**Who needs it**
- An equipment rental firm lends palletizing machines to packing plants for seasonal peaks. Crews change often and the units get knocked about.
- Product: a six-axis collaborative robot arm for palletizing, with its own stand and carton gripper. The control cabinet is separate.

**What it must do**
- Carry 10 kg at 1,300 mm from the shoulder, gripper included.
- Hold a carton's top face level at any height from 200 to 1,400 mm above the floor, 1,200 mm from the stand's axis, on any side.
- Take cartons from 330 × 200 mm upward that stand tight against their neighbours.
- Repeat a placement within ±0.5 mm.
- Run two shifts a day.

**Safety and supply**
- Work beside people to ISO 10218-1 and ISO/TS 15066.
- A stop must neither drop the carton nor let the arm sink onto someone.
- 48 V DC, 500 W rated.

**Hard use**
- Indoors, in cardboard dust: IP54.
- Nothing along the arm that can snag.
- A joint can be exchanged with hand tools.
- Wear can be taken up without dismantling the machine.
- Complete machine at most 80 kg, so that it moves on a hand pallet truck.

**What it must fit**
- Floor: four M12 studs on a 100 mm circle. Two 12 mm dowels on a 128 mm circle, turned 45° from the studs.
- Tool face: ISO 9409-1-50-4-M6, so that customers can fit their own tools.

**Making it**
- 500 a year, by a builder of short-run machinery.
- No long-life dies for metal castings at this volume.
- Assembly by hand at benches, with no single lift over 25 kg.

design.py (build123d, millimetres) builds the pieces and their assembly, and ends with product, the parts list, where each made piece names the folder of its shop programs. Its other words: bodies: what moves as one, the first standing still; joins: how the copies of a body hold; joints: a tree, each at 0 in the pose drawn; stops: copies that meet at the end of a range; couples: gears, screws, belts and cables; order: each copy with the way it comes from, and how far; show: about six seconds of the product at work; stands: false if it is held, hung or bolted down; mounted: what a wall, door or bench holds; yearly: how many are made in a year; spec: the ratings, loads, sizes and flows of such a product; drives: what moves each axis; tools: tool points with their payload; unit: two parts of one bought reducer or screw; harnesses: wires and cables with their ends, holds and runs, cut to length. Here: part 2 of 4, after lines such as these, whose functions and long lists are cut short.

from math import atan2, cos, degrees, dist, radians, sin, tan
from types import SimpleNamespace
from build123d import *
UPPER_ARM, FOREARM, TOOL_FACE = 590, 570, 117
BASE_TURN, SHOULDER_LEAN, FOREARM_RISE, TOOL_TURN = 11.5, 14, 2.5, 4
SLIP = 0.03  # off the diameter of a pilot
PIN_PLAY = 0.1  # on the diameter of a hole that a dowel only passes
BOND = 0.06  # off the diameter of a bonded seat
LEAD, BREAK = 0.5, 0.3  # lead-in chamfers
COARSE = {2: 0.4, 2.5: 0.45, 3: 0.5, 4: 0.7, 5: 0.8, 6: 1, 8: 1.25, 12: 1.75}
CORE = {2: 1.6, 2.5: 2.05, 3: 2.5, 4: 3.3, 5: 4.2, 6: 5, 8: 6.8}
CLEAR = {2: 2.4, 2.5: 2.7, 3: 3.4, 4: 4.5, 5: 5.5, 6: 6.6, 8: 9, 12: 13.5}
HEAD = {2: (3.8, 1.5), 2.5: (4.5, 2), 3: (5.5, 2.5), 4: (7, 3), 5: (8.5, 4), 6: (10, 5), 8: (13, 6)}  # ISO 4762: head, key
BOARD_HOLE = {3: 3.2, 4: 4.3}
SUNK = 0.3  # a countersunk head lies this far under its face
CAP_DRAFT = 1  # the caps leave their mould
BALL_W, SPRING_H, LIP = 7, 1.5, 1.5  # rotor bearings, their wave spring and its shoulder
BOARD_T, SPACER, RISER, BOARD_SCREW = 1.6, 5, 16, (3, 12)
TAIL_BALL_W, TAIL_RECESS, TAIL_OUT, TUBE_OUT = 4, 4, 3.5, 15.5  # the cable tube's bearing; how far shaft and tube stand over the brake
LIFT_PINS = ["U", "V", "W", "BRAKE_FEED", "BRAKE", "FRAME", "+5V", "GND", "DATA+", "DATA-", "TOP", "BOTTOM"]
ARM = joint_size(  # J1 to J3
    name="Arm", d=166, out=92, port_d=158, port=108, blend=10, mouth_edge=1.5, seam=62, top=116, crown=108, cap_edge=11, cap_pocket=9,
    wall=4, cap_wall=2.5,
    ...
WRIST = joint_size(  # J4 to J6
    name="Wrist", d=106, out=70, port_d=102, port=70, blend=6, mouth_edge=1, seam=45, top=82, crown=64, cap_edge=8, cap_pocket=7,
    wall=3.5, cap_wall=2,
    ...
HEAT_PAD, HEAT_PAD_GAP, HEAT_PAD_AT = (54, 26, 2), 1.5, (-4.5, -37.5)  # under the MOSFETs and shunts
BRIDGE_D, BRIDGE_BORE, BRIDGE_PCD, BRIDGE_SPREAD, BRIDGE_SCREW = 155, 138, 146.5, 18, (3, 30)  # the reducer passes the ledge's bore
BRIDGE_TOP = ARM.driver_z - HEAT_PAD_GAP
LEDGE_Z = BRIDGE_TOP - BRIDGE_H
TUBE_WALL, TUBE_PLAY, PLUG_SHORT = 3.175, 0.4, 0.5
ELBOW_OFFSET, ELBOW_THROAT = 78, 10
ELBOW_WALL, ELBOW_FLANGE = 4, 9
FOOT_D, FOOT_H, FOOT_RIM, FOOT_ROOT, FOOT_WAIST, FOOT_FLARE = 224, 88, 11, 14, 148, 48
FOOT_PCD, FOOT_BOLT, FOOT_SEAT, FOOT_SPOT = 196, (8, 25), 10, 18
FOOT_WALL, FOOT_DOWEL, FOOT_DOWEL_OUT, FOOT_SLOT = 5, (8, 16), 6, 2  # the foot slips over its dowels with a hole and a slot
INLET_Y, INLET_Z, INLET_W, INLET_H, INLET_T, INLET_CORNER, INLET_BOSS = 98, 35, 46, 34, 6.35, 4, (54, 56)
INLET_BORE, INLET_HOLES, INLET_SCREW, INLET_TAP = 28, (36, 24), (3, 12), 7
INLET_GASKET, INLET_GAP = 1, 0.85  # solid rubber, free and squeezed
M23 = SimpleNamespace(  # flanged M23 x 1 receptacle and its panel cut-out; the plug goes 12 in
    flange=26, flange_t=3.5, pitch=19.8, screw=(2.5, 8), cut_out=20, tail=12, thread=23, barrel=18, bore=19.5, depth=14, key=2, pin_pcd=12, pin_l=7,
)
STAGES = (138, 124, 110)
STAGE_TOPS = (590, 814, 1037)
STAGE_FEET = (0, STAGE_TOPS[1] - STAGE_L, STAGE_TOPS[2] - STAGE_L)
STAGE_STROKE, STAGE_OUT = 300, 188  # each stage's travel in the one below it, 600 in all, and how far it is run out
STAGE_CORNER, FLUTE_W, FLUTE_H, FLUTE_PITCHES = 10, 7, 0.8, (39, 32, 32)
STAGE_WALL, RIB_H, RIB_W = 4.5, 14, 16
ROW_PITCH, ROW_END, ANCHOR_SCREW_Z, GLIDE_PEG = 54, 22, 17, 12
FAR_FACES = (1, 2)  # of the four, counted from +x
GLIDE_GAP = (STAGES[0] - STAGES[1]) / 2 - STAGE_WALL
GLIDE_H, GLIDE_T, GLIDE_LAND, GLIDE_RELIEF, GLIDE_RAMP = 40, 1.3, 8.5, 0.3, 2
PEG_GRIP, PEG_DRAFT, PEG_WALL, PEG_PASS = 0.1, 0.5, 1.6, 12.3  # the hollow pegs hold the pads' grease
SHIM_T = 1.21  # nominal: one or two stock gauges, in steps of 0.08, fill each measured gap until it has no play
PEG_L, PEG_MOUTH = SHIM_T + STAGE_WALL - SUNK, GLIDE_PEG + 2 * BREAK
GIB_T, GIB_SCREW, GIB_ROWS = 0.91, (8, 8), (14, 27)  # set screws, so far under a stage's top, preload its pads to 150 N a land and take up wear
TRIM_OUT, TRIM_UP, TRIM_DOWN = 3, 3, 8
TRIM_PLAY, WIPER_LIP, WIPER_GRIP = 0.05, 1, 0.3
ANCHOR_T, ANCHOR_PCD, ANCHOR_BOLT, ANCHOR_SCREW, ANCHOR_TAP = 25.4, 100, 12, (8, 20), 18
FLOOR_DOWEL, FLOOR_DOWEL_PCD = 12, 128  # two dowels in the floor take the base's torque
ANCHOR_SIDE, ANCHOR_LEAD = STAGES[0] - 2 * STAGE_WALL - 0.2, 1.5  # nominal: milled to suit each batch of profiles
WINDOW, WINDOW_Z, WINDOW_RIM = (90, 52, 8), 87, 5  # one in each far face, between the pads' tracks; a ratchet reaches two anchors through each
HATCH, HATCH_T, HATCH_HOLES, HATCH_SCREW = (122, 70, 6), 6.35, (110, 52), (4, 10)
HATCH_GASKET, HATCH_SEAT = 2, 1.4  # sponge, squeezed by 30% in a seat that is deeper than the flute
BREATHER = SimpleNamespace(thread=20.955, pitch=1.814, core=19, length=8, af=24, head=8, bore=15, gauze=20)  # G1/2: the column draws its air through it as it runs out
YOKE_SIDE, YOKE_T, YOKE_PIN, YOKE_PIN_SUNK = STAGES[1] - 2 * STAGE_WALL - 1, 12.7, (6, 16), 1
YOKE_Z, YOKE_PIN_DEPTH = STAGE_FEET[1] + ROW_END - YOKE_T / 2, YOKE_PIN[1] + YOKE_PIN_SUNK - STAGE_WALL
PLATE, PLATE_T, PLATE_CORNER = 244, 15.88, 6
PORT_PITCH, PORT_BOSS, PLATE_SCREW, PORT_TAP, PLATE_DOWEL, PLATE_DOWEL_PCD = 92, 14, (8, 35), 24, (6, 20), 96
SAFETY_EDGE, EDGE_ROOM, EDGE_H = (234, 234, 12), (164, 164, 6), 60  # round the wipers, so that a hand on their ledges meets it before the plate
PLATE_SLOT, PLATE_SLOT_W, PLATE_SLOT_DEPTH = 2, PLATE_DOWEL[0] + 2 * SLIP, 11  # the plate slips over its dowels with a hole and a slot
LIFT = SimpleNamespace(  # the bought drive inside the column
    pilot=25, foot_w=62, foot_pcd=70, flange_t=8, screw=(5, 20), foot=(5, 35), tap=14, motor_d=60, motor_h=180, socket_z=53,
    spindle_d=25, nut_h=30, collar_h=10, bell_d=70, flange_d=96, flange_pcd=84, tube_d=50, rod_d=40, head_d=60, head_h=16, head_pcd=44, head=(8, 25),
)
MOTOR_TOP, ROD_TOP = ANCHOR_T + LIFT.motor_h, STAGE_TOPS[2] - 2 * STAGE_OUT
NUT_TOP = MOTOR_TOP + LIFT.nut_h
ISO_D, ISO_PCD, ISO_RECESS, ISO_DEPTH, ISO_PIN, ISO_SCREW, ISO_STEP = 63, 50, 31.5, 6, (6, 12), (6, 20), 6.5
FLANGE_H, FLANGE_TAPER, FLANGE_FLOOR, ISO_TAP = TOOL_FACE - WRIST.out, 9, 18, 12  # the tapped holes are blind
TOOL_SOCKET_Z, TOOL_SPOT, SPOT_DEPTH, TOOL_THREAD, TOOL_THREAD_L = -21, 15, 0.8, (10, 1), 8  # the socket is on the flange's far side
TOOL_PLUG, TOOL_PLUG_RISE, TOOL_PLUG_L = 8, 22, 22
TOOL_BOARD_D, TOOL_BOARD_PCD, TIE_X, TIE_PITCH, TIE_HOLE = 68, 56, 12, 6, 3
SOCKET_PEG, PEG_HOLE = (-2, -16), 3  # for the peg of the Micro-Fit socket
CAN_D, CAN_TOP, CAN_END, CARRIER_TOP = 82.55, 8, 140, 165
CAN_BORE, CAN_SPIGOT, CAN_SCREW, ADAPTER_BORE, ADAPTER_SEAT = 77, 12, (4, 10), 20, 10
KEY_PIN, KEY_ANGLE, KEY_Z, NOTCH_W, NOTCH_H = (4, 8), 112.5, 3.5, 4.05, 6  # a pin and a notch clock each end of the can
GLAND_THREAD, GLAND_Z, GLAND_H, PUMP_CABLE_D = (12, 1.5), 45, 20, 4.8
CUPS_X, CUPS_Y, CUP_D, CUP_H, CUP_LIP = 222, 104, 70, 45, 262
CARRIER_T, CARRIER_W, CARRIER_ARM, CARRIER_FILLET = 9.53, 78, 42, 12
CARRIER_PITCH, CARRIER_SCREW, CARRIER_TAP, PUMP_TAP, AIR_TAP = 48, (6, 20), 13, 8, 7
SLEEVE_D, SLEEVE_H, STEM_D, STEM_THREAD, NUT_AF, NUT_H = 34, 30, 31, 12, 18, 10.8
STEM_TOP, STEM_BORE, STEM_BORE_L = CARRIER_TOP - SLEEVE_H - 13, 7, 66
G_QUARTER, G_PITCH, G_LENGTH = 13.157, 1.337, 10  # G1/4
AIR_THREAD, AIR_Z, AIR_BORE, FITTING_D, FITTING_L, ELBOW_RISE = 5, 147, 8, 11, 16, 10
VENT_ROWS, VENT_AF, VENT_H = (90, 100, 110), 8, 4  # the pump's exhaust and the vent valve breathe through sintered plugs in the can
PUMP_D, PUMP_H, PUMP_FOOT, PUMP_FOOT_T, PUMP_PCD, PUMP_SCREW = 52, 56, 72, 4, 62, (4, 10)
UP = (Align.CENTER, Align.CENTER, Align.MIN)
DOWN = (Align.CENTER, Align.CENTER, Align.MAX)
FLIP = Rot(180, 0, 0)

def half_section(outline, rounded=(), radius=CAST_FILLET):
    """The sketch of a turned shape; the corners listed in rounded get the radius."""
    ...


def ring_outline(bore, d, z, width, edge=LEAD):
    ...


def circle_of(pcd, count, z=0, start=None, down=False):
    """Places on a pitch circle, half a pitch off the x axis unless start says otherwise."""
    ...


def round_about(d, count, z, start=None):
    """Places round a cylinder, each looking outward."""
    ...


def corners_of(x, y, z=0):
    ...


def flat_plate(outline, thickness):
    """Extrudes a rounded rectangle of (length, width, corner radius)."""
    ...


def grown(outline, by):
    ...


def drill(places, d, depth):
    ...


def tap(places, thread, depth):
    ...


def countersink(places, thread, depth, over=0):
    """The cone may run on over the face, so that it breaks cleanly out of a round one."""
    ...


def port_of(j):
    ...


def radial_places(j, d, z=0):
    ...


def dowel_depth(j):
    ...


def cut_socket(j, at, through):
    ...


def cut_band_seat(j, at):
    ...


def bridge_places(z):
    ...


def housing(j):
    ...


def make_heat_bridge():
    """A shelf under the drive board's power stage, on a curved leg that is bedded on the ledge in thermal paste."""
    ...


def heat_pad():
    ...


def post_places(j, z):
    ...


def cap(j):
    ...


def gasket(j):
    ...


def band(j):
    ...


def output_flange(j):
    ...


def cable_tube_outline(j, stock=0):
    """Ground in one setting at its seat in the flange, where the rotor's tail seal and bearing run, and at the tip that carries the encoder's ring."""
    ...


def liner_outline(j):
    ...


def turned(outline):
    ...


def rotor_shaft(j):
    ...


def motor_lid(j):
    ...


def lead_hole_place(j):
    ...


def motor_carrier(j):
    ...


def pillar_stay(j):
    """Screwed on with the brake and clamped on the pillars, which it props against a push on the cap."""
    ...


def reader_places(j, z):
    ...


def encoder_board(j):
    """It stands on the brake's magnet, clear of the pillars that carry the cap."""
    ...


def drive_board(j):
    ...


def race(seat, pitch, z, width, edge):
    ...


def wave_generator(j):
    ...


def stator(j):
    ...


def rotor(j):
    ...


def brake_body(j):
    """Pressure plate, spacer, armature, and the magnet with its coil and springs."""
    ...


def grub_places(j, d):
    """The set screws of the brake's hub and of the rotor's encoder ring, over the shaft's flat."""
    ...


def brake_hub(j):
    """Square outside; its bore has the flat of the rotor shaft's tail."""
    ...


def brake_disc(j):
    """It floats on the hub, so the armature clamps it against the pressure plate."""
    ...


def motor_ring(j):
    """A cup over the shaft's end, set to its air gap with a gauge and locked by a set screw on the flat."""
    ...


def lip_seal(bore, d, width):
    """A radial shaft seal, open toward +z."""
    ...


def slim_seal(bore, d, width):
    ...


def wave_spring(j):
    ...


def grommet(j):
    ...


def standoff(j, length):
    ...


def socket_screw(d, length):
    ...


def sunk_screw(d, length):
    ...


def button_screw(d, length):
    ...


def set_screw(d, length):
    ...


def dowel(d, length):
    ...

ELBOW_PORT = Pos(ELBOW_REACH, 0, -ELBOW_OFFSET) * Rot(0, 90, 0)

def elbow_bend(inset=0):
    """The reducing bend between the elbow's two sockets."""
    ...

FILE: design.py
def elbow_room():
    with BuildPart() as room:
        add(elbow_bend(ELBOW_WALL))
        split(bisect_by=Plane.XY.offset(-ARM.socket - ELBOW_FLANGE), keep=Keep.BOTTOM)
        split(bisect_by=Plane(ELBOW_PORT).offset(-WRIST.socket - ELBOW_FLANGE), keep=Keep.BOTTOM)
    return room.part


def make_elbow():
    with BuildPart() as part:
        add(elbow_bend())
        for j, at in ((ARM, Pos()), (WRIST, ELBOW_PORT)):
            with Locations(at):
                Cylinder(j.neck_d / 2, j.band_w, align=DOWN)
            cut_socket(j, at, j.socket + ELBOW_FLANGE)
        add(elbow_room(), mode=Mode.SUBTRACT)
    return part.part


INLET_FACE = Pos(0, -INLET_Y, INLET_Z) * Rot(90, 0, 0)


def foot_skin(stock=0):
    """Flange, waist and the boss for the supply socket; stock is added to the faces that are machined."""
    neck, (width, high) = FOOT_H - ARM.band_w - 3, INLET_BOSS
    outline = [(0, -stock), (FOOT_D, -stock), (FOOT_D, FOOT_RIM), (FOOT_WAIST, FOOT_ROOT), (FOOT_WAIST, FOOT_FLARE), (ARM.port_d, neck), (ARM.port_d, FOOT_H + stock), (0, FOOT_H + stock)]
    with BuildPart() as skin:
        with BuildSketch(Plane.XZ) as boss:
            Polygon((-width / 2, FOOT_RIM / 2), (width / 2, FOOT_RIM / 2), (width / 2, high - 1), (0, high), (-width / 2, high - 1), align=None)
            fillet(boss.vertices().group_by(Axis.Y)[1], 6)
        extrude(amount=FOOT_D)
        Cylinder(INLET_Y + 5, FOOT_H, align=UP, mode=Mode.INTERSECT)
        revolve(Rot(0, 0, 90) * half_section(outline, outline[2:6], 4), Axis.Z)
    return skin.part


def foot_room():
    bore, roof = FOOT_WAIST - 2 * FOOT_WALL, FOOT_H - ARM.socket - ELBOW_FLANGE
    with BuildPart() as room:
        revolve(half_section([(0, -FOOT_RIM), (bore, -FOOT_RIM), (bore, roof), (0, roof)], [(bore, roof)]), Axis.Z)
        with Locations(INLET_FACE):
            Cylinder(INLET_BORE / 2, INLET_Y)
    return room.part


def make_foot():
    with BuildPart() as part:
        add(foot_skin())
        add(foot_room(), mode=Mode.SUBTRACT)
        with Locations(INLET_FACE * Pos(0, -INLET_H / 2 - 1, 0)):
            Box(FOOT_D, FOOT_H, INLET_H, align=(Align.CENTER, Align.MIN, Align.MIN), mode=Mode.SUBTRACT)
        cut_band_seat(ARM, Pos(0, 0, FOOT_H))
        cut_socket(ARM, Pos(0, 0, FOOT_H), ARM.socket + ELBOW_FLANGE)
        drill(circle_of(FOOT_PCD, 4, FOOT_ROOT), FOOT_SPOT, FOOT_ROOT - FOOT_SEAT)
        drill(circle_of(FOOT_PCD, 4, FOOT_ROOT), CLEAR[FOOT_BOLT[0]], FOOT_ROOT)
        drill([Pos(FOOT_PCD / 2, 0, FOOT_ROOT)], FOOT_DOWEL[0] + SLIP, FOOT_ROOT)
        with BuildSketch(), Locations((-FOOT_PCD / 2, 0)):
            SlotCenterToCenter(FOOT_SLOT, FOOT_DOWEL[0] + 2 * SLIP)
        extrude(amount=FOOT_ROOT, mode=Mode.SUBTRACT)
        tap([INLET_FACE * at for at in corners_of(*INLET_HOLES)], INLET_SCREW[0], INLET_TAP)
    return part.part


def socket_screw_places(z):
    return corners_of(M23.pitch, M23.pitch, z)


def cut_socket_seat(at, through):
    """The panel cut-out of a flanged M23 receptacle."""
    drill([at], M23.cut_out, through)
    drill([at * p for p in socket_screw_places(0)], M23.screw[0], through)


INLET = (INLET_W, INLET_H, INLET_CORNER)


def make_socket_plate():
    """It covers the cored hole in the foot's boss."""
    with BuildPart() as part:
        add(flat_plate(INLET, INLET_T))
        drill(corners_of(*INLET_HOLES, INLET_T), CLEAR[INLET_SCREW[0]], INLET_T)
        cut_socket_seat(Pos(0, 0, INLET_T), INLET_T)
    return part.part


def make_socket_plate_gasket():
    with BuildPart() as part:
        add(flat_plate(INLET, INLET_GASKET))
        drill(corners_of(*INLET_HOLES, INLET_GASKET), CLEAR[INLET_SCREW[0]], INLET_GASKET)
        drill([Pos(0, 0, INLET_GASKET)], M23.cut_out + 1, INLET_GASKET)
    return part.part


def flanged_socket(poles):
    """Tail, flange, and the threaded barrel with its key and pins."""
    s, mouth = M23, M23.flange_t + M23.barrel
    floor = mouth - s.depth
    with BuildPart() as part:
        add(flat_plate((s.flange, s.flange, 3), s.flange_t))
        revolve(half_section([(0, -s.tail), (s.cut_out - 0.2, -s.tail, LEAD), (s.cut_out - 0.2, 0), (s.thread, 0), (s.thread, mouth, LEAD), (s.bore, mouth, BREAK), (s.bore, floor), (0, floor)]), Axis.Z)
        with Locations((0, s.bore / 2, floor)):
            Box(s.key, s.key, s.depth - 1, align=UP)
        with Locations(*circle_of(s.pin_pcd, poles, floor)):
            Cylinder(6 / poles, s.pin_l, align=UP)
        drill(socket_screw_places(s.flange_t), CLEAR[s.screw[0]], s.flange_t)
    return part.part


def make_supply_socket():
    return flanged_socket(6)


def make_lift_socket():
    return flanged_socket(len(LIFT_PINS))


def tool_flange_outline():
    j, step, floor = WRIST, ISO_STEP - FLANGE_H, FLANGE_FLOOR - FLANGE_H
    return [(0, ISO_DEPTH - FLANGE_H), (ISO_RECESS, ISO_DEPTH - FLANGE_H), (ISO_RECESS, -FLANGE_H, LEAD), (ISO_D, -FLANGE_H, LEAD), (ISO_D, step),
            (j.port_d, step, FLANGE_TAPER), (j.port_d, -j.band_w), (j.neck_d, -j.band_w), (j.neck_d, 0), (j.plug_d, 0, LEAD), (j.plug_d, -j.socket),
            (j.port_bore, -j.socket), (j.port_bore, floor), (0, floor)]


TOOL_PORT = round_about(WRIST.port_d - 2 * SPOT_DEPTH, 1, TOOL_SOCKET_Z, 90)[0]
TOOL_PORT_L = (WRIST.port_d - WRIST.port_bore) / 2
TIE_HOLES = [Pos(TIE_X, side * TIE_PITCH / 2, BOARD_T) for side in (1, -1)]


def make_tool_flange():
    j = WRIST
    with BuildPart() as part:
        revolve(half_section(tool_flange_outline()), Axis.Z)
        countersink(radial_places(j, j.neck_d), j.radial[0], j.socket / 2)
        drill([Pos(j.dowel_r, 0, -j.socket)], j.dowel[0], dowel_depth(j))
        tap(circle_of(ISO_PCD, 4, -FLANGE_H, down=True), ISO_SCREW[0], ISO_TAP)
        drill(circle_of(ISO_PCD, 1, -FLANGE_H, 0, down=True), ISO_PIN[0], ISO_DEPTH + 1)
        tap(circle_of(TOOL_BOARD_PCD, 3, FLANGE_FLOOR - FLANGE_H), BOARD_SCREW[0], BOARD_SCREW[1] - SPACER)
        drill([TOOL_PORT * FLIP], TOOL_SPOT, SPOT_DEPTH + 1)
        drill([TOOL_PORT], TOOL_THREAD[0], TOOL_PORT_L)
    return part.part


def make_tool_board():
    with BuildPart() as part:
        with BuildSketch():
            Circle(TOOL_BOARD_D / 2)
        extrude(amount=BOARD_T)
        drill(circle_of(TOOL_BOARD_PCD, 3, BOARD_T), BOARD_HOLE[BOARD_SCREW[0]], BOARD_T)
        drill(TIE_HOLES, TIE_HOLE, BOARD_T)
        drill([Pos(*SOCKET_PEG, BOARD_T)], PEG_HOLE, BOARD_T)
    return part.part


def make_tool_socket():
    d = TOOL_THREAD[0]
    return turned([(0, -TOOL_THREAD_L), (d, -TOOL_THREAD_L), (d, 0), (d + 3, 0), (d + 3, 3), (d, 3), (d, 9), (TOOL_PLUG, 9), (TOOL_PLUG, 2), (0, 2)])


def make_tool_plug():
    """An angled plug, in its socket's frame; the cable leaves along x."""
    with BuildPart() as part:
        revolve(half_section([(0, 2.6), (TOOL_PLUG, 2.6), (TOOL_PLUG, 9), (11, 9), (11, TOOL_PLUG_RISE + 6, 1), (0, TOOL_PLUG_RISE + 6)]), Axis.Z)
        with Locations(Pos(0, 0, TOOL_PLUG_RISE) * Rot(0, 90, 0)):
            Cone(4.8, 3.8, TOOL_PLUG_L, align=UP)
    return part.part


# Gripper

def key_places(d):
    """The pins in the adapter's and in the manifold's spigot."""
    return [round_about(d, 1, z, KEY_ANGLE)[0] for z in (-CAN_TOP - KEY_Z, KEY_Z - CAN_END)]


KEY_DEPTH = KEY_PIN[1] - (CAN_D - CAN_BORE) / 2 + 0.5
GLAND_AT = round_about(CAN_D, 1, -GLAND_Z, 90)[0]


def adapter_outline():
    pilot, spigot, end = ISO_RECESS - SLIP, CAN_BORE - BOND, -CAN_TOP - CAN_SPIGOT
    return [(ADAPTER_BORE, end, LEAD), (spigot, end, 1), (spigot, -CAN_TOP), (CAN_D, -CAN_TOP), (CAN_D, 0, 1), (pilot, 0), (pilot, ISO_DEPTH - 1, LEAD), (ADAPTER_BORE, ISO_DEPTH - 1, LEAD)]


def make_gripper_adapter():
    end = CAN_TOP + CAN_SPIGOT
    with BuildPart() as part:
        revolve(half_section(adapter_outline()), Axis.Z)
        drill(circle_of(ISO_PCD, 4), CLEAR[ISO_SCREW[0]], end)
        drill(circle_of(ISO_PCD, 4, -ADAPTER_SEAT), HEAD[ISO_SCREW[0]][0] + 1, end)
        drill(circle_of(ISO_PCD, 1, 0, 0), ISO_PIN[0], ISO_DEPTH + 1)
        drill(key_places(CAN_BORE)[:1], KEY_PIN[0], KEY_DEPTH)
        tap(round_about(CAN_BORE, 4, -CAN_TOP - CAN_SPIGOT / 2, 0), CAN_SCREW[0], CAN_SCREW[1] - 1)
    return part.part


def can_outline():
    bore, seat = CAN_D - 2 * TUBE_WALL, CAN_SPIGOT + 1
    return [(CAN_BORE, -CAN_END, LEAD), (CAN_D, -CAN_END, BREAK), (CAN_D, -CAN_TOP, BREAK), (CAN_BORE, -CAN_TOP, LEAD), (CAN_BORE, -CAN_TOP - seat),
            (bore, -CAN_TOP - seat - 1), (bore, seat + 1 - CAN_END), (CAN_BORE, seat - CAN_END)]


def can_screw_places():
    return [at for z in (-CAN_TOP - CAN_SPIGOT / 2, CAN_SPIGOT / 2 - CAN_END) for at in round_about(CAN_D, 4, z, 0)]


def vent_places():
    return [round_about(CAN_D, 1, -z, 90)[0] for z in VENT_ROWS]


def make_pump_can():
    with BuildPart() as part:
        revolve(half_section(can_outline()), Axis.Z)
        drill(can_screw_places(), CLEAR[CAN_SCREW[0]], TUBE_WALL + 1)
        drill(vent_places(), AIR_THREAD, TUBE_WALL + 1)
        drill([GLAND_AT], GLAND_THREAD[0], TUBE_WALL + 1)
        with Locations(*(circle_of(CAN_D - TUBE_WALL, 1, -z, KEY_ANGLE)[0] for z in (CAN_TOP, CAN_END))):
            Box(2 * TUBE_WALL, NOTCH_W, 2 * NOTCH_H, mode=Mode.SUBTRACT)
    return part.part


def vent_plug():
    with BuildPart() as part:
        with BuildSketch():
            RegularPolygon(VENT_AF / 2, 6, major_radius=False, rotation=30)
        extrude(amount=VENT_H)
        Cylinder(AIR_THREAD / 2, 4, align=DOWN)
        drill([Pos(0, 0, VENT_H)], VENT_AF - 2, LEAD)
        drill([Pos(0, 0, -4) * FLIP], 2.5, VENT_H + 2)
    return part.part


def make_cable_gland():
    d = GLAND_THREAD[0]
    with BuildPart() as part:
        revolve(half_section([(0, -6), (d, -6), (d, 5), (15, 5), (15, GLAND_H, 3), (0, GLAND_H)]), Axis.Z)
        with BuildSketch():
            RegularPolygon(7.5, 6, major_radius=False)
        extrude(amount=3.5)
        drill([Pos(0, 0, GLAND_H)], PUMP_CABLE_D, 2 * GLAND_H)
    return part.part


def manifold_outline():
    spigot, top = CAN_BORE - BOND, CAN_SPIGOT - CAN_END
    return [(0, -CARRIER_TOP), (CAN_D, -CARRIER_TOP, 1), (CAN_D, -CAN_END), (spigot, -CAN_END), (spigot, top, 1), (0, top)]


def cup_bearings():
    """The direction of each cup from the tool's axis."""
    return [degrees(atan2(at.position.Y, at.position.X)) for at in corners_of(CUPS_X, CUPS_Y)]


def air_ports():
    """The spot faces that the fittings' gaskets seal on."""
    return [round_about(CAN_D - 2 * SPOT_DEPTH, 1, -AIR_Z, angle)[0] for angle in cup_bearings()]


def make_manifold():
    top = CAN_SPIGOT - CAN_END
    with BuildPart() as part:
        revolve(half_section(manifold_outline()), Axis.Z)
        drill([Pos(0, 0, top)], AIR_BORE, AIR_Z + top + 4)
        drill([at * FLIP for at in air_ports()], FITTING_D + 1, SPOT_DEPTH + 1)
        drill(air_ports(), CORE[AIR_THREAD], CAN_D / 2 - 3)
        drill(air_ports(), AIR_THREAD, AIR_TAP)
        tap(circle_of(PUMP_PCD, 4, top), PUMP_SCREW[0], PUMP_TAP)
        tap(circle_of(CARRIER_PITCH, 4, -CARRIER_TOP, 0, down=True), CARRIER_SCREW[0], CARRIER_TAP)
        drill(key_places(CAN_BORE)[1:], KEY_PIN[0], KEY_DEPTH)
        tap(round_about(CAN_BORE, 4, CAN_SPIGOT / 2 - CAN_END, 0), CAN_SCREW[0], CAN_SCREW[1] - 1)
    return part.part


def make_cup_carrier():
    with BuildPart() as part:
        with BuildSketch() as plan:
            Rectangle(CUPS_X, CARRIER_W)
            with GridLocations(CUPS_X, 0, 2, 1):
                SlotCenterToCenter(CUPS_Y, CARRIER_ARM, rotation=90)
            fillet([v for v in plan.vertices() if abs(abs(v.Y) - CARRIER_W / 2) < 0.01 and abs(v.X) < CUPS_X / 2], CARRIER_FILLET)
        extrude(amount=CARRIER_T)
        drill(corners_of(CUPS_X, CUPS_Y, CARRIER_T), STEM_THREAD + 0.5, CARRIER_T)
        drill(circle_of(CARRIER_PITCH, 4, CARRIER_T, 0), CLEAR[CARRIER_SCREW[0]], CARRIER_T)
    return part.part


STEM_SEAT, STEM_RELIEF, STEM_THREAD_L = CUP_H - CUP_LIP, (11, 2.65), 18


def stem_outline():
    shoulder, end, (neck, relief) = -CARRIER_TOP - CARRIER_T, STEM_SEAT - G_LENGTH, STEM_RELIEF
    return [(0, end), (G_QUARTER, end, 1), (G_QUARTER, STEM_SEAT), (STEM_D, STEM_SEAT, 1), (STEM_D, shoulder, LEAD), (STEM_THREAD, shoulder), (STEM_THREAD, -STEM_TOP, 1), (0, -STEM_TOP)]


def make_cup_stem():
    neck, relief = STEM_RELIEF
    with BuildPart() as part:
        revolve(half_section(stem_outline()), Axis.Z)
        revolve(half_section([(neck, STEM_SEAT), (neck, STEM_SEAT - relief), (STEM_D, STEM_SEAT - relief), (STEM_D, STEM_SEAT)]), Axis.Z, mode=Mode.SUBTRACT)
        drill([Pos(0, 0, STEM_SEAT - G_LENGTH) * FLIP], STEM_BORE, STEM_BORE_L)
        drill([Pos(0, 0, -STEM_TOP)], CORE[AIR_THREAD], STEM_BORE_L)
        drill([Pos(0, 0, -STEM_TOP)], AIR_THREAD, AIR_TAP)
    return part.part


def sleeve_outline():
    bore = STEM_THREAD + 0.5
    return [(bore, 0), (SLEEVE_D, 0, LEAD), (SLEEVE_D, SLEEVE_H, 4), (bore, SLEEVE_H)]


def make_stem_sleeve():
    return turned(sleeve_outline())


def make_stem_nut():
    with BuildPart() as part:
        with BuildSketch():
            RegularPolygon(NUT_AF / 2, 6, major_radius=False)
            Circle(STEM_THREAD / 2, mode=Mode.SUBTRACT)
        extrude(amount=NUT_H)
    return part.part


def make_suction_cup():
    """A bellows cup with its lip on z = 0."""
    outside = [(CUP_D, 0), (CUP_D, 2), (48, 11), (CUP_D - 2, 20), (32, 31), (30, CUP_H)]
    inside = [(G_QUARTER, CUP_H), (G_QUARTER, 30), (28, 29), (CUP_D - 12, 20), (38, 11), (CUP_D - 5, 0)]
    with BuildPart() as part:
        revolve(half_section(outside + inside, outside[2:5], 2), Axis.Z)
    return part.part


def make_straight_fitting():
    return turned([(2.5, -4), (AIR_THREAD, -4), (AIR_THREAD, 0), (FITTING_D, 0, LEAD), (FITTING_D, FITTING_L, 1), (4, FITTING_L), (4, 2), (2.5, 2)])


def make_elbow_fitting():
    with BuildPart() as part:
        revolve(half_section([(0, -4), (AIR_THREAD, -4), (AIR_THREAD, 0), (FITTING_D + 2, 0, LEAD), (FITTING_D + 2, ELBOW_RISE + 7, 1), (0, ELBOW_RISE + 7)]), Axis.Z)
        with Locations(Pos(0, 0, ELBOW_RISE) * Rot(0, -90, 0)):
            Cylinder(FITTING_D / 2, FITTING_L, align=UP)
            Cylinder(2, FITTING_L, align=UP, mode=Mode.SUBTRACT)
        drill([Pos(0, 0, ELBOW_RISE + 1)], 2.5, ELBOW_RISE + 5)
    return part.part


def make_vacuum_pump():
    outline = [(0, 6), (AIR_BORE, 6), (AIR_BORE, 0), (12, 0), (12, 1.2), (16.2, 1.2), (16.2, 0), (PUMP_FOOT, 0), (PUMP_FOOT, PUMP_FOOT_T),
               (PUMP_D, PUMP_FOOT_T), (PUMP_D, PUMP_H / 2, 2), (PUMP_D - 14, PUMP_H / 2), (PUMP_D - 14, PUMP_H, 2), (0, PUMP_H)]
    with BuildPart() as part:
        revolve(half_section(outline), Axis.Z)
        drill(circle_of(PUMP_PCD, 4, PUMP_FOOT_T), CLEAR[PUMP_SCREW[0]], PUMP_FOOT_T)
    return part.part


# Column

def stage_outline(k, out=0):
    """The fluted outside of stage k, grown by out."""
    side = STAGES[k] + 2 * out
    with BuildSketch() as outline:
        RectangleRounded(side, side, STAGE_CORNER + out)
        with PolarLocations(side / 2, 4), GridLocations(0, FLUTE_PITCHES[k], 1, 3):
            Rectangle(2 * FLUTE_H, FLUTE_W - 2 * out, mode=Mode.SUBTRACT)
    return outline.sketch


def stage_section(k):
    """An extruded stage; the top one has a screw port in each corner and two ribs for dowels."""
    side = STAGES[k]
    with BuildSketch() as room:
        RectangleRounded(side - 2 * STAGE_WALL, side - 2 * STAGE_WALL, STAGE_CORNER + GLIDE_GAP * (k < 2))
        if k == 2:
            with PolarLocations(side / 2, 2):
                RectangleRounded(2 * RIB_H, RIB_W, 3, mode=Mode.SUBTRACT)
            with GridLocations(PORT_PITCH + PORT_BOSS, PORT_PITCH + PORT_BOSS, 2, 2):
                RectangleRounded(2 * PORT_BOSS, 2 * PORT_BOSS, PORT_BOSS / 2, mode=Mode.SUBTRACT)
    with BuildSketch() as section:
        add(stage_outline(k))
        add(room.sketch, mode=Mode.SUBTRACT)
        if k == 2:
            with GridLocations(PORT_PITCH, PORT_PITCH, 2, 2):
                Circle(CORE[PLATE_SCREW[0]] / 2, mode=Mode.SUBTRACT)
    return section.sketch


def face_places(side, z):
    """The middle of each of the four faces, looking outward, with x downward."""
    return round_about(side, 4, z, 0)


PEG_PLACES = [Pos(0, side * ROW_PITCH / 2, 0) for side in (-1, 1)]


def wall_places(side, z):
    return [face * at for face in face_places(side, z) for at in PEG_PLACES]


def glide_width(k):
    """The flat of the stage that runs in stage k."""
    return STAGES[k + 1] - 2 * STAGE_CORNER


def gib_screw_places(k, side, top):
    land = (glide_width(k) - GLIDE_LAND) / 2
    return [face_places(side, top - down)[face] * Pos(0, y, 0) for face in FAR_FACES for down in GIB_ROWS for y in (-land, land)]


HATCHES = [face_places(STAGES[0], WINDOW_Z)[face] for face in FAR_FACES]
HATCH_SOCKET = Pos(WINDOW_Z - LIFT.socket_z, 0, HATCH_T)  # below the middle stage's lowest point
LIFT_INLET = HATCHES[0] * HATCH_SOCKET
HATCH_BREATHER = Pos(0, 0, HATCH_T)


def hatch_screw_places(z):
    return [hatch * at for hatch in HATCHES for at in corners_of(*HATCH_HOLES, z)]


def cut_peg_holes(side, z):
    with Locations(*wall_places(side, z)):
        CounterSinkHole(GLIDE_PEG / 2, PEG_MOUTH / 2, STAGE_WALL + 1, 90)


def stage(k):
    """The pegs of the glide pads stand in holes at its top and at its foot."""
    side, length, through = STAGES[k], STAGE_TOPS[k] - STAGE_FEET[k], STAGE_WALL + 1
    with BuildPart() as part:
        extrude(stage_section(k), length)
        if k == 0:
            drill(wall_places(side, ANCHOR_SCREW_Z), ANCHOR_SCREW[0] + 2 * PIN_PLAY, through)
            for outline, depth in ((WINDOW, through), (grown(WINDOW, WINDOW_RIM), HATCH_SEAT)):
                with BuildSketch(*map(Plane, HATCHES)):
                    RectangleRounded(*outline)
                extrude(amount=-depth, mode=Mode.SUBTRACT)
            drill(hatch_screw_places(0), HATCH_SCREW[0], through)
        else:
            cut_peg_holes(side, ROW_END)
        if k == 1:
            drill(face_places(side, ROW_END), YOKE_PIN[0], through)
        if k == 2:
            drill(corners_of(PORT_PITCH, PORT_PITCH, length), PLATE_SCREW[0], PORT_TAP)
            drill(circle_of(PLATE_DOWEL_PCD, 2, length, 0), PLATE_DOWEL[0], PLATE_DOWEL[1] / 2 + 0.5)
        else:
            cut_peg_holes(side, length - ROW_END)
            drill(gib_screw_places(k, side, length), GIB_SCREW[0], through)
    return part.part


def glide_skin(k):
    """A pad with its back on z = 0. It slides on two lands near the corners, where the profiles are stiff."""
    width, web, root = glide_width(k), GLIDE_T - GLIDE_RELIEF, GLIDE_PEG + PEG_GRIP
    with BuildPart() as skin:
        with BuildSketch(Plane.XZ):
            end, land = GLIDE_H / 2, GLIDE_H / 2 - GLIDE_RAMP
            Polygon((-end, 0), (-end, -web), (-land, -GLIDE_T), (land, -GLIDE_T), (end, -web), (end, 0), align=None)
        extrude(amount=width / 2, both=True)
        with Locations((0, 0, -web)):
            Box(GLIDE_H, width - 2 * GLIDE_LAND, GLIDE_T, align=DOWN, mode=Mode.SUBTRACT)
        with Locations(*PEG_PLACES):
            add(turned([(0, 0), (root, 0), (root - 2 * PEG_L * tan(radians(PEG_DRAFT)), PEG_L, BREAK), (0, PEG_L)]))
    return skin.part


def glide_pockets():
    r, depth = GLIDE_PEG / 2 - PEG_WALL, GLIDE_T + PEG_L - PEG_WALL
    with BuildPart() as pockets:
        with Locations((0, 0, -GLIDE_T)), Locations(*PEG_PLACES):
            Cone(r, r - depth * tan(radians(CAP_DRAFT)), depth, align=UP)
    return pockets.part


def glide_pad(k):
    """One of eight in the gap inside stage k; its pegs take the drag."""
    with BuildPart() as part:
        add(glide_skin(k))
        add(glide_pockets(), mode=Mode.SUBTRACT)
    return part.part


def backing_outline(k):
    return GLIDE_H, glide_width(k), 1


def pad_backing(k, thickness):
    """A shim or a gib; it hangs on the pad's pegs."""
    with BuildPart() as part:
        add(flat_plate(backing_outline(k), thickness))
        drill([at * FLIP for at in PEG_PLACES], PEG_PASS, thickness)
    return part.part

def wiper_skin(k):
    side = STAGES[k] + 2 * TRIM_OUT
    with BuildPart() as skin:
        with BuildSketch(Plane.XY.offset(-TRIM_DOWN)):
            RectangleRounded(side, side, STAGE_CORNER + TRIM_OUT)
        extrude(amount=TRIM_DOWN + TRIM_UP, taper=CAP_DRAFT)
        fillet(skin.faces().sort_by(Axis.Z)[-1].edges(), 2)
    return skin.part


def wiper_room(k):
    """The skirt's seat, the room under the lip, and the lip's edge, which follows the flutes."""
    with BuildPart() as room:
        extrude(stage_outline(k, TRIM_PLAY), -TRIM_DOWN)
        add(flat_plate(grown((STAGES[k + 1], STAGES[k + 1], STAGE_CORNER), GLIDE_GAP), TRIM_UP - WIPER_LIP))
        extrude(stage_outline(k + 1, -WIPER_GRIP), TRIM_UP)
    return room.part


def wiper(k):
    """The rubber collar on the top of stage k; its lip presses on the next stage all round."""
    with BuildPart() as part:
        add(wiper_skin(k))
        add(wiper_room(k), mode=Mode.SUBTRACT)
    return part.part


def hatch_plate():
    with BuildPart() as part:
        add(flat_plate(HATCH, HATCH_T))
        drill(corners_of(*HATCH_HOLES, HATCH_T), CLEAR[HATCH_SCREW[0]], HATCH_T)
    return part.part


def make_anchor_hatch():
    with BuildPart() as part:
        add(hatch_plate())
        drill([HATCH_BREATHER], BREATHER.thread, HATCH_T)
    return part.part


def make_socket_hatch():
    with BuildPart() as part:
        add(hatch_plate())
        cut_socket_seat(HATCH_SOCKET, HATCH_T)
    return part.part


def column_breather():
    b = BREATHER
    with BuildPart() as part:
        with BuildSketch():
            RegularPolygon(b.af / 2, 6, major_radius=False)
        extrude(amount=b.head)
        Cylinder(b.thread / 2, b.length, align=DOWN)
        drill([Pos(0, 0, b.head)], b.gauze, LEAD)
        drill([Pos(0, 0, -b.length) * FLIP], b.bore, b.length + b.head - 2 * LEAD)
    return part.part


HATCH_GASKET_OUTLINE = grown(WINDOW, WINDOW_RIM - 0.2)


def make_hatch_gasket():
    with BuildPart() as part:
        add(flat_plate(HATCH_GASKET_OUTLINE, HATCH_GASKET))
        add(flat_plate(WINDOW, HATCH_GASKET), mode=Mode.SUBTRACT)
    return part.part


FLOOR_DOWELS = circle_of(FLOOR_DOWEL_PCD, 2, ANCHOR_T, 45)


def make_anchor_block():
    with BuildPart() as part:
        with BuildSketch():
            RectangleRounded(ANCHOR_SIDE, ANCHOR_SIDE, STAGE_CORNER + STAGE_WALL)
        extrude(amount=ANCHOR_T)
        chamfer(part.faces().sort_by(Axis.Z)[-1].edges(), ANCHOR_LEAD)
        drill(circle_of(ANCHOR_PCD, 4, ANCHOR_T, 0), CLEAR[ANCHOR_BOLT], ANCHOR_T)
        drill(FLOOR_DOWELS, FLOOR_DOWEL, ANCHOR_T)
        drill([Pos(0, 0, ANCHOR_T)], LIFT.pilot, ANCHOR_T)
        countersink(circle_of(LIFT.foot_pcd, 4, down=True), LIFT.foot[0], ANCHOR_T)
        tap(wall_places(ANCHOR_SIDE, ANCHOR_SCREW_Z), ANCHOR_SCREW[0], ANCHOR_TAP)
    return part.part


def make_lift_yoke():
    """Pinned into the foot of the middle stage, which the lift drive carries by it."""
    with BuildPart() as part:
        with BuildSketch():
            RectangleRounded(YOKE_SIDE, YOKE_SIDE, STAGE_CORNER + STAGE_WALL)
            Circle(LIFT.bell_d / 2 + 0.5, mode=Mode.SUBTRACT)
        extrude(amount=YOKE_T)
        drill(circle_of(LIFT.flange_pcd, 4, YOKE_T), CLEAR[LIFT.screw[0]], YOKE_T)
        drill(face_places(YOKE_SIDE, YOKE_T / 2), YOKE_PIN[0], YOKE_PIN_DEPTH)
    return part.part



def lift_motor():
    """Motor, brake and encoder under the first screw."""
    s, foot, end = LIFT, ANCHOR_T + LIFT.flange_t, NUT_TOP + STAGE_STROKE
    outline = [(0, ANCHOR_T - 3), (s.pilot - PIN_PLAY, ANCHOR_T - 3, LEAD), (s.pilot - PIN_PLAY, ANCHOR_T), (s.motor_d, ANCHOR_T),
               (s.motor_d, MOTOR_TOP, 2), (s.spindle_d, MOTOR_TOP), (s.spindle_d, end), (s.spindle_d + 6, end), (s.spindle_d + 6, end + s.collar_h, 2), (0, end + s.collar_h)]
    with BuildPart() as part:
        revolve(half_section(outline), Axis.Z)
        with BuildSketch(Plane.XY.offset(ANCHOR_T)):
            RectangleRounded(s.foot_w, s.foot_w, 4)
        extrude(amount=s.flange_t)
        drill(circle_of(s.foot_pcd, 4, foot), s.foot[0], s.flange_t)
    return part.part


def lift_nut():
    """The first nut, in a bell that drops over the motor, and the tube of the second screw."""
    s, seat, lip = LIFT, YOKE_Z - STAGE_OUT, NUT_TOP + STAGE_STROKE + LIFT.collar_h
    outline = [(s.motor_d + 2, seat - s.flange_t), (s.flange_d, seat - s.flange_t), (s.flange_d, seat), (s.bell_d, seat), (s.bell_d, NUT_TOP, 8), (s.tube_d, NUT_TOP),
               (s.tube_d, lip + s.nut_h, 1), (s.rod_d + 0.2, lip + s.nut_h), (s.rod_d + 0.2, lip), (s.rod_d + 4.2, lip), (s.rod_d + 4.2, NUT_TOP),
               (s.spindle_d + 0.2, NUT_TOP), (s.spindle_d + 0.2, MOTOR_TOP), (s.motor_d + 2, MOTOR_TOP)]
    with BuildPart() as part:
        revolve(half_section(outline), Axis.Z)
        drill(circle_of(s.flange_pcd, 4, seat), s.screw[0], s.flange_t)
    return part.part


def lift_rod():
    s, collar, neck = LIFT, NUT_TOP + LIFT.collar_h, ROD_TOP - LIFT.head_h
    outline = [(s.rod_d - 6, NUT_TOP), (s.rod_d + 4, NUT_TOP), (s.rod_d + 4, collar), (s.rod_d, collar), (s.rod_d, neck), (s.head_d, neck), (s.head_d, ROD_TOP, 1),
               (0, ROD_TOP), (0, neck), (s.rod_d - 6, neck)]
    with BuildPart() as part:
        revolve(half_section(outline), Axis.Z)
        drill(circle_of(s.head_pcd, 4, ROD_TOP), s.head[0], s.tap)
    return part.part


def safety_edge():
    """The soft frame under the top plate, slit on one side, so that a new one goes round the column."""
    with BuildPart() as part:
        add(flat_plate(SAFETY_EDGE, EDGE_H))
        add(flat_plate(EDGE_ROOM, EDGE_H), mode=Mode.SUBTRACT)
        fillet(part.faces().sort_by(Axis.Z)[0].edges(), 5)
        with Locations((SAFETY_EDGE[0] / 2, 0, 0)):
            Box(EDGE_ROOM[0] / 2, 1, EDGE_H, align=UP, mode=Mode.SUBTRACT)
    return part.part


def make_top_plate():
    with BuildPart() as part:
        with BuildSketch():
            RectangleRounded(PLATE, PLATE, PLATE_CORNER)
        extrude(amount=PLATE_T)
        chamfer(part.faces().filter_by(Axis.Z).edges(), LEAD)
        countersink(corners_of(PORT_PITCH, PORT_PITCH, PLATE_T), PLATE_SCREW[0], PLATE_T)
        countersink(circle_of(LIFT.head_pcd, 4, PLATE_T), LIFT.head[0], PLATE_T)
        drill(circle_of(PLATE_DOWEL_PCD, 2, PLATE_T, 0), PLATE_DOWEL[0] + SLIP, PLATE_T)
        with BuildSketch(), Locations((-PLATE_DOWEL_PCD / 2, 0)):
            SlotCenterToCenter(PLATE_SLOT, PLATE_SLOT_W)
        extrude(amount=PLATE_SLOT_DEPTH, mode=Mode.SUBTRACT)
        drill(circle_of(FOOT_PCD, 4, PLATE_T), FOOT_BOLT[0], PLATE_T)
        drill(circle_of(FOOT_PCD, 2, PLATE_T, 0), FOOT_DOWEL[0], FOOT_DOWEL[1] - FOOT_DOWEL_OUT + 0.5)
    return part.part


def make_lower_stage():
    return stage(0)


def make_middle_stage():
    return stage(1)


def make_upper_stage():
    return stage(2)


def make_lower_glide_pad():
    return glide_pad(0)


def make_upper_glide_pad():
    return glide_pad(1)


def make_lower_glide_shim():
    return pad_backing(0, SHIM_T)


def make_upper_glide_shim():
    return pad_backing(1, SHIM_T)


def make_lower_gib():
    return pad_backing(0, GIB_T)


def make_upper_gib():
    return pad_backing(1, GIB_T)


def make_lower_wiper():
    return wiper(0)


def make_upper_wiper():
    return wiper(1)


# The made pieces of the two joint sizes

def make_arm_housing():
    return housing(ARM)


def make_arm_cap():
    return cap(ARM)


def make_arm_gasket():
    return gasket(ARM)


def make_arm_band():
    return band(ARM)


def make_arm_output_flange():
    return output_flange(ARM)


def make_arm_cable_tube():
    return turned(cable_tube_outline(ARM))


def make_arm_cable_liner():
    return turned(liner_outline(ARM))


def make_arm_rotor_shaft():
    return rotor_shaft(ARM)


def make_arm_motor_lid():
    return motor_lid(ARM)


def make_arm_motor_carrier():
    return motor_carrier(ARM)


def make_arm_pillar_stay():
    return pillar_stay(ARM)


def make_arm_encoder_board():
    return encoder_board(ARM)


def make_arm_drive_board():
    return drive_board(ARM)


def make_wrist_housing():
    return housing(WRIST)


def make_wrist_cap():
    return cap(WRIST)


def make_wrist_gasket():
    return gasket(WRIST)


def make_wrist_band():
    return band(WRIST)


def make_wrist_output_flange():
    return output_flange(WRIST)


def make_wrist_cable_tube():
    return turned(cable_tube_outline(WRIST))


def make_wrist_cable_liner():
    return turned(liner_outline(WRIST))


def make_wrist_rotor_shaft():
    return rotor_shaft(WRIST)


def make_wrist_motor_lid():
    return motor_lid(WRIST)


def make_wrist_motor_carrier():
    return motor_carrier(WRIST)


def make_wrist_pillar_stay():
    return pillar_stay(WRIST)


def make_wrist_encoder_board():
    return encoder_board(WRIST)


def make_wrist_drive_board():
    return drive_board(WRIST)



PLATE_AT = Pos(0, 0, STAGE_TOPS[2])
FOOT_AT = PLATE_AT * Pos(0, 0, PLATE_T)
SUPPLY_INLET = FOOT_AT * INLET_FACE * Pos(0, 0, INLET_GAP + INLET_T)
OUT_1 = FOOT_AT * Pos(0, 0, FOOT_H + ARM.out)
CASE_1 = OUT_1 * Rot(0, 0, 180 + BASE_TURN)
OUT_2 = CASE_1 * port_of(ARM) * Pos(0, 0, ARM.out)
CASE_2 = OUT_2 * Rot(0, 0, 180 - SHOULDER_LEAN)
CASE_3 = CASE_2 * Pos(UPPER_ARM, 0, 0) * Rot(0, 0, 180)
OUT_3 = CASE_3 * Rot(0, 0, SHOULDER_LEAN - FOREARM_RISE - 90)
ELBOW_AT = OUT_3 * Pos(0, 0, -ARM.out)
CASE_4 = ELBOW_AT * Pos(FOREARM, 0, -ELBOW_OFFSET) * Rot(0, 180, 0)
OUT_4 = CASE_4 * Rot(0, 0, 180 - FOREARM_RISE)
CASE_5 = OUT_4 * Pos(0, 0, -WRIST.out) * port_of(WRIST).inverse()
OUT_5 = CASE_5 * Rot(0, 0, -90)
CASE_6 = OUT_5 * Pos(0, 0, -WRIST.out) * port_of(WRIST).inverse()
OUT_6 = CASE_6 * Rot(0, 0, 90 + TOOL_TURN)
FLANGE_AT = OUT_6 * Pos(0, 0, -WRIST.out)
TOOL_AT = OUT_6 * Pos(0, 0, -TOOL_FACE)

# Name, motor, ratio; then at the joint the rated and the peak torque (the motor's x ratio x 0.8 for the reducer) and degrees a second
SHOULDER_MOTOR = ("Shoulder", "frameless servo motor kit 104 x 32, 48 V, 4 Nm at 19 A, peak 5 Nm, 2400 rpm", 120, 380, 480, 120)
ELBOW_MOTOR = ("Elbow", "frameless servo motor kit 104 x 32, 48 V, 2.5 Nm at 15 A, peak 3.8 Nm, 3000 rpm", 100, 200, 300, 180)
WRIST_MOTOR = ("Wrist", "frameless servo motor kit 60 x 16, 48 V, 0.57 Nm at 3.5 A, peak 0.8 Nm, 3000 rpm", 100, 45, 64, 180)
BRAKE_NM = {"Shoulder": 4.5, "Elbow": 3, "Wrist": 0.7}  # 540, 300 and 70 Nm at the joints: 1.5 times the load at full reach or more, and near the drives' own peak
AXES = [SimpleNamespace(name=name, size=size, motor=motor, bus=bus, case=case, output=output, case_body=case_body, output_body=output_body, rides=rides)
        for name, size, motor, bus, case, output, case_body, output_body, rides in (  # bus: the bundle in its shaft; rides: the housing turns on its output
            ("base", ARM, SHOULDER_MOTOR, "Arm", CASE_1, OUT_1, "shoulder link", "upper stage", True),
            ("shoulder", ARM, SHOULDER_MOTOR, "Arm", CASE_2, OUT_2, "upper arm", "shoulder link", True),
            ("elbow", ARM, ELBOW_MOTOR, "Wrist", CASE_3, OUT_3, "upper arm", "forearm", False),
            ("wrist 1", WRIST, WRIST_MOTOR, "Wrist", CASE_4, OUT_4, "forearm", "wrist link 1", False),
            ("wrist 2", WRIST, WRIST_MOTOR, "Wrist", CASE_5, OUT_5, "wrist link 1", "wrist link 2", False),
            ("wrist 3", WRIST, WRIST_MOTOR, "Tool", CASE_6, OUT_6, "wrist link 2", "tool", False))]

# The list of parts: what each piece is, where its copies stand, what joins them, and their order.
# Socket head screws are class 12.9, the others 10.9; all are set in thread locker, which also seals the tapped holes that go through.
# "glue" is retaining compound on turned seats, epoxy on the tubes, cyanoacrylate on the wipers, and the adhesive back of gaskets and thermal pads.
# Dowels are m6 in reamed holes, and drawn at their nominal size

WHITE, BLACK, BLACK_PLASTIC, GREY = "#f1f1f1 paint", "#1b1b1d paint", "#1b1b1d plastic", "#5d6266 aluminium"
CAST, WROUGHT, STRONG, PROFILE = "aluminium A356", "aluminium 6061-T6", "aluminium 7075-T6", "aluminium 6063-T6"  # the foundry ages castings to T6
SHEET, GIB_STEEL, SPONGE = "aluminium 5052-H32", "stainless spring steel 301", "foam"  # the sponge is closed-cell EPDM
PIECES, SHAPES, PLACES, BODIES, JOINS = {}, {}, {}, {"stand": []}, []


def made(name, maker, material, finish, threads=()):
    SHAPES[name] = maker
    PIECES[name] = {"folder": maker.__name__.removeprefix("make_"), "material": material, "finish": finish, **({"threads": list(threads)} if threads else {})}
    return name


def bought(name, sold_as, maker, *sizes, **more):
    SHAPES[name], PIECES[name] = lambda: maker(*sizes), {"bought": sold_as, **more}
    return name


def bolt(name, size, standard="ISO4762", **more):
    maker = {"ISO4762": socket_screw, "ISO10642": sunk_screw, "ISO7380": button_screw, "ISO4026": set_screw}[standard]
    return bought(name, f"{standard} M{size[0]}x{size[1]}", maker, *size, **more)


def pin(name, size, **more):
    return bought(name, f"ISO2338 {size[0]}x{size[1]}", dowel, *size, **more)


def point(frame, x=0, y=0, z=0):
    return [round(v, 4) for v in (frame * Pos(x, y, z)).position]


def way(frame, x=0, y=0, z=0):
    return [round(v, 6) for v in (frame * Pos(x, y, z)).position - frame.position]


def threads(places, d, depth, male=False, pitch=None):
    return [{"male": male, "d": d, "pitch": pitch or COARSE[d], "from": point(at), "to": point(at, z=-depth)} for at in places]


def hex_standoff(name, j, length):
    d = j.post_thread
    return bought(name, f"hex standoff M{d} x {length}, male-female", standoff, j, length, material="stainless steel 303", finish="stainless steel",
                  threads=threads([Pos()], d, j.post_stud, True) + threads([Pos(0, 0, length)], d, j.post_stud + 1))


def put(piece, body, frame, places=(Pos(),)):
    """Stands copies of a piece on a body, and gives their names."""
    stood = PLACES.setdefault(piece, [])
    names = [f"{piece}-{len(stood) + k + 1}" for k in range(len(places))]
    stood += [frame * at for at in places]
    BODIES.setdefault(body, []).extend(names)
    return names


def place_of(copy):
    piece, _, number = copy.rpartition("-")
    return PLACES[piece][int(number) - 1]


def step(names, frame, travel):
    """They come in along the frame's z axis: from above, or from below if the travel is negative."""
    return {"put": names, "from": way(frame, z=travel / abs(travel)), "travel": abs(travel)}


def one_by_one(names, travel=20):
    return [step([name], place_of(name), travel) for name in names]


def group(name, steps, frame, travel):
    return [{"group": name, "steps": steps}, step([f"@{name}"], frame, travel)]


def join(names, others, how):
    JOINS.extend([name, others[0], how] for name in names)


JOINT_MAKERS = {
    "Arm": (make_arm_housing, make_arm_cap, make_arm_gasket, make_arm_band, make_arm_output_flange, make_arm_cable_tube, make_arm_cable_liner,
            make_arm_rotor_shaft, make_arm_motor_lid, make_arm_motor_carrier, make_arm_pillar_stay, make_arm_encoder_board, make_arm_drive_board),
    "Wrist": (make_wrist_housing, make_wrist_cap, make_wrist_gasket, make_wrist_band, make_wrist_output_flange, make_wrist_cable_tube, make_wrist_cable_liner,
              make_wrist_rotor_shaft, make_wrist_motor_lid, make_wrist_motor_carrier, make_wrist_pillar_stay, make_wrist_encoder_board, make_wrist_drive_board)}


def joint_piece(j, part, material, finish, name=None, tapped=()):
    maker = next(m for m in JOINT_MAKERS[j.name] if m.__name__.endswith(part.replace(" ", "_")))
    return made(name or f"{j.name} {part}", maker, material, finish, tapped)


def screw_board(board, body, frame, places):
    """The steps that stand a board on three spacers."""
    d = BOARD_SCREW[0]
    spacers = put(bought("Board spacer", f"round spacer for M{d}, {SPACER} long", turned, ring_outline(BOARD_HOLE[d], 2 * d, 0, SPACER, 0.1), material="brass C360", finish="nickel"), body, frame, places)
    screws = put(bolt("Board screw", BOARD_SCREW), body, frame * Pos(0, 0, SPACER + BOARD_T), places)
    return [step(spacers, frame, 35), step(board, frame, 35), step(screws, frame, 35)]


def reducer_name(axis):
    return f"strain wave reducer component set, cup type, size {40 if axis.size is ARM else 20}, {axis.motor[2]}:1, flange and bore to order"


def by_size(j, large, small):
    return large if j is ARM else small


def nonius_ring(j):
    pairs = by_size(j, 64, 32)
    return f"axial magnetic nonius encoder ring {j.ring_d} for the iC-MU150, {pairs} and {pairs - 1} pole pairs, {by_size(j, 20, 19)} bit absolute, on a hub"


def build_motor(axis):
    """Carrier, motor, wave generator, brake, pillars and the motor's encoder ring, built and screwed shut aside."""
    j, at, fixed, spins, (kind, kit, *_) = axis.size, axis.case, axis.case_body, f"{axis.name} rotor", axis.motor
    n, steel = j.name, {"material": "bearing steel 100Cr6", "finish": "steel"}
    ball = "ball bearing 6808-2RS, 40 x 52 x 7" if j is ARM else "BEARING 6805"
    tail_ball = f"sealed thin ball bearing {by_size(j, 6705, 6702)}-2RS, {j.tube_seat} x {j.tail_ball_d} x {TAIL_BALL_W}"
    brake = f"spring-applied brake {j.brake_d} x {j.brake_w}, 24 V {by_size(j, 11, 6)} W, {BRAKE_NM[kind]} Nm, with hub and floating disc"
    braked, fkm, pitch = kind if kind == "Elbow" else n, {"material": "rubber FKM", "finish": "#5a3a2a rubber"}, (j.tube_seat + j.tail_ball_d) / 2
    hub_thread, ring_thread = (threads([spot], j.grub[0], (j.hub_d - j.tail_d) / 2) for spot in grub_places(j, j.hub_d))
    seats = [Pos(0, 0, j.front_ball_z), Pos(0, 0, j.rear_ball_z)]

    carrier = put(joint_piece(j, "motor carrier", WROUGHT, "aluminium"), fixed, at)
    eye = put(bought(f"{n} lead bush", f"insulating cable bush for a {j.lead_hole} mm hole", grommet, j, material="PA6", finish=BLACK_PLASTIC), fixed, at * lead_hole_place(j))
    axis.stator = put(bought(f"{kind} stator", kit, stator, j, material="electrical steel M270-35A", finish="copper", grams=by_size(j, 990, 220)), fixed, at)
    spring = put(bought(f"{n} wave spring", f"bearing preload wave washer for a {j.ball_d} bore, free height 3, {by_size(j, 300, 100)} N at {SPRING_H}", wave_spring, j, material="spring steel", finish="blackened steel"),
                 fixed, at * seats[1] * Pos(0, 0, BALL_W))
    shaft = put(joint_piece(j, "rotor shaft", "alloy steel 42CrMo4", "steel"), spins, at)
    magnets = put(bought(f"{kind} rotor", kit, rotor, j, material="steel C45", finish="blackened steel", grams=by_size(j, 420, 54)), spins, at)
    inners = put(bought(f"{n} ball bearing inner ring", ball, turned, race(j.shaft_d, j.ball_race, 0, BALL_W, BREAK), **steel), spins, at, seats)
    outers = put(bought(f"{n} ball bearing outer ring", ball, turned, race(j.ball_d, j.ball_race + 0.1, 0, BALL_W, BREAK), **steel), fixed, at, seats)
    tail_seal = put(bought(f"{n} tail seal", f"radial shaft seal {j.tube_seat} x {j.tail_seal_d} x {j.tail_seal_w}, FKM, springless", slim_seal, j.tube_seat, j.tail_seal_d, j.tail_seal_w, **fkm),
                    spins, at * Pos(0, 0, j.tail_seal_z + j.tail_seal_w) * FLIP)
    tail_outer = put(bought(f"{n} tail bearing outer ring", tail_ball, turned, race(j.tail_ball_d, pitch + 0.1, j.tail_ball_z, TAIL_BALL_W, 0.2), **steel), spins, at)
    axis.tail_inner = put(bought(f"{n} tail bearing inner ring", tail_ball, turned, race(j.tube_seat, pitch, j.tail_ball_z, TAIL_BALL_W, 0.2), **steel), axis.output_body, at)
    lid = put(joint_piece(j, "motor lid", WROUGHT, "aluminium"), fixed, at)
    seal = put(bought(f"{n} shaft seal", f"radial shaft seal {j.shaft_d} x {j.shaft_seal_d} x {j.shaft_seal_w}, FKM", lip_seal, j.shaft_d, j.shaft_seal_d, j.shaft_seal_w, **fkm),
               fixed, at * Pos(0, 0, j.lid_z - j.pilot + j.shaft_seal_w) * FLIP)
    lid_screws = put(bolt(f"{n} lid screw", j.lid, "ISO10642"), fixed, at, circle_of(j.lid_pcd, 2, j.lid_z + SUNK, down=True))
    axis.cam = put(bought(f"{kind} wave generator", reducer_name(axis), wave_generator, j, grams=by_size(j, 480, 80), **steel), spins, at)
    cam_screws = put(bolt(f"{n} wave generator screw", j.cam), spins, at, circle_of(j.cam_pcd, j.cams, j.shaft_z - j.cam_web, down=True))
    hub = put(bought(f"{braked} brake hub", brake, brake_hub, j, material="steel C45", finish="blackened steel", threads=hub_thread), spins, at)
    grubs = put(bolt(f"{n} hub set screw", j.grub, "ISO4026"), spins, at, grub_places(j, 2 * (j.flat + j.grub[1])))
    axis.brake = put(bought(f"{braked} brake body", brake, brake_body, j, material="steel C45", finish="zinc steel", grams=by_size(j, 680, 170),
                            threads=threads(reader_places(j, j.brake_top), BOARD_SCREW[0], SPACER)), fixed, at)
    disc = put(bought(f"{braked} brake disc", brake, brake_disc, j, material="phenolic laminate", finish="#4a4038 plastic"), spins, at)
    ring = put(bought(f"{n} motor encoder ring", f"{nonius_ring(j)}, bore {j.tail_d}", motor_ring, j,
                      material=WROUGHT, finish="dark grey plastic", grams=by_size(j, 26, 7), threads=ring_thread), spins, at)
    pillars = put(hex_standoff(f"{n} pillar", j, round(j.brake_top - j.pillar_z)), fixed, at, post_places(j, j.pillar_z))
    stay = put(joint_piece(j, "pillar stay", "stainless steel 304", "stainless steel"), fixed, at * Pos(0, 0, j.brake_top))
    brake_screws = put(bolt(f"{n} brake screw", j.brake), fixed, at, circle_of(j.brake_pcd, 3, j.stay_top, 0))

    for names, others, how in ((axis.stator + eye, carrier, "glue"), (magnets + tail_outer, shaft, "glue"), (inners + tail_seal, shaft, "press"), (seal, lid, "press")):
        join(names, others, how)
    spindle = [{"put": shaft}, step(magnets, at, -60), step([inners[0], outers[0]], at, -30), step([inners[1], outers[1]], at, 45),
               step(tail_seal, at, 20), step(axis.tail_inner + tail_outer, at, 15)]
    return [{"put": carrier}, *one_by_one(eye), step(axis.stator, at, -50), step(spring, at, -60), *group(f"{axis.name} spindle", spindle, at, -100),
            *group(f"{axis.name} lid", [{"put": lid}, step(seal, at, -10)], at, -30), step(lid_screws, at, -15), step(axis.cam, at, -15), step(cam_screws, at, -20),
            step(hub, at, 30), *one_by_one(grubs[:1]), step(axis.brake + disc, at, 35), step(ring, at, 20), *one_by_one(grubs[1:], 35),
            step(pillars, at, 15), step(stay, at, 15), step(brake_screws, at, 35)]


def cool_drive(axis):
    """The steps for the heat bridge and its pad."""
    at, body = axis.case, axis.case_body
    bridge = put(made("Heat bridge", make_heat_bridge, WROUGHT, "aluminium"), body, at * Pos(0, 0, LEDGE_Z))
    screws = put(bolt("Heat bridge screw", BRIDGE_SCREW), body, at, bridge_places(BRIDGE_TOP))
    pad = put(bought("Thermal pad", "insulating thermal gap pad {} x {} x {}, 3 W/mK, self-adhesive".format(*HEAT_PAD), heat_pad, material="silicone", finish="#8fa3c8 rubber"),
              body, at * Pos(*HEAT_PAD_AT, BRIDGE_TOP))
    join(pad, bridge, "glue")
    return [step(bridge, at, 60), step(screws, at, 40), step(pad, at, 20)]
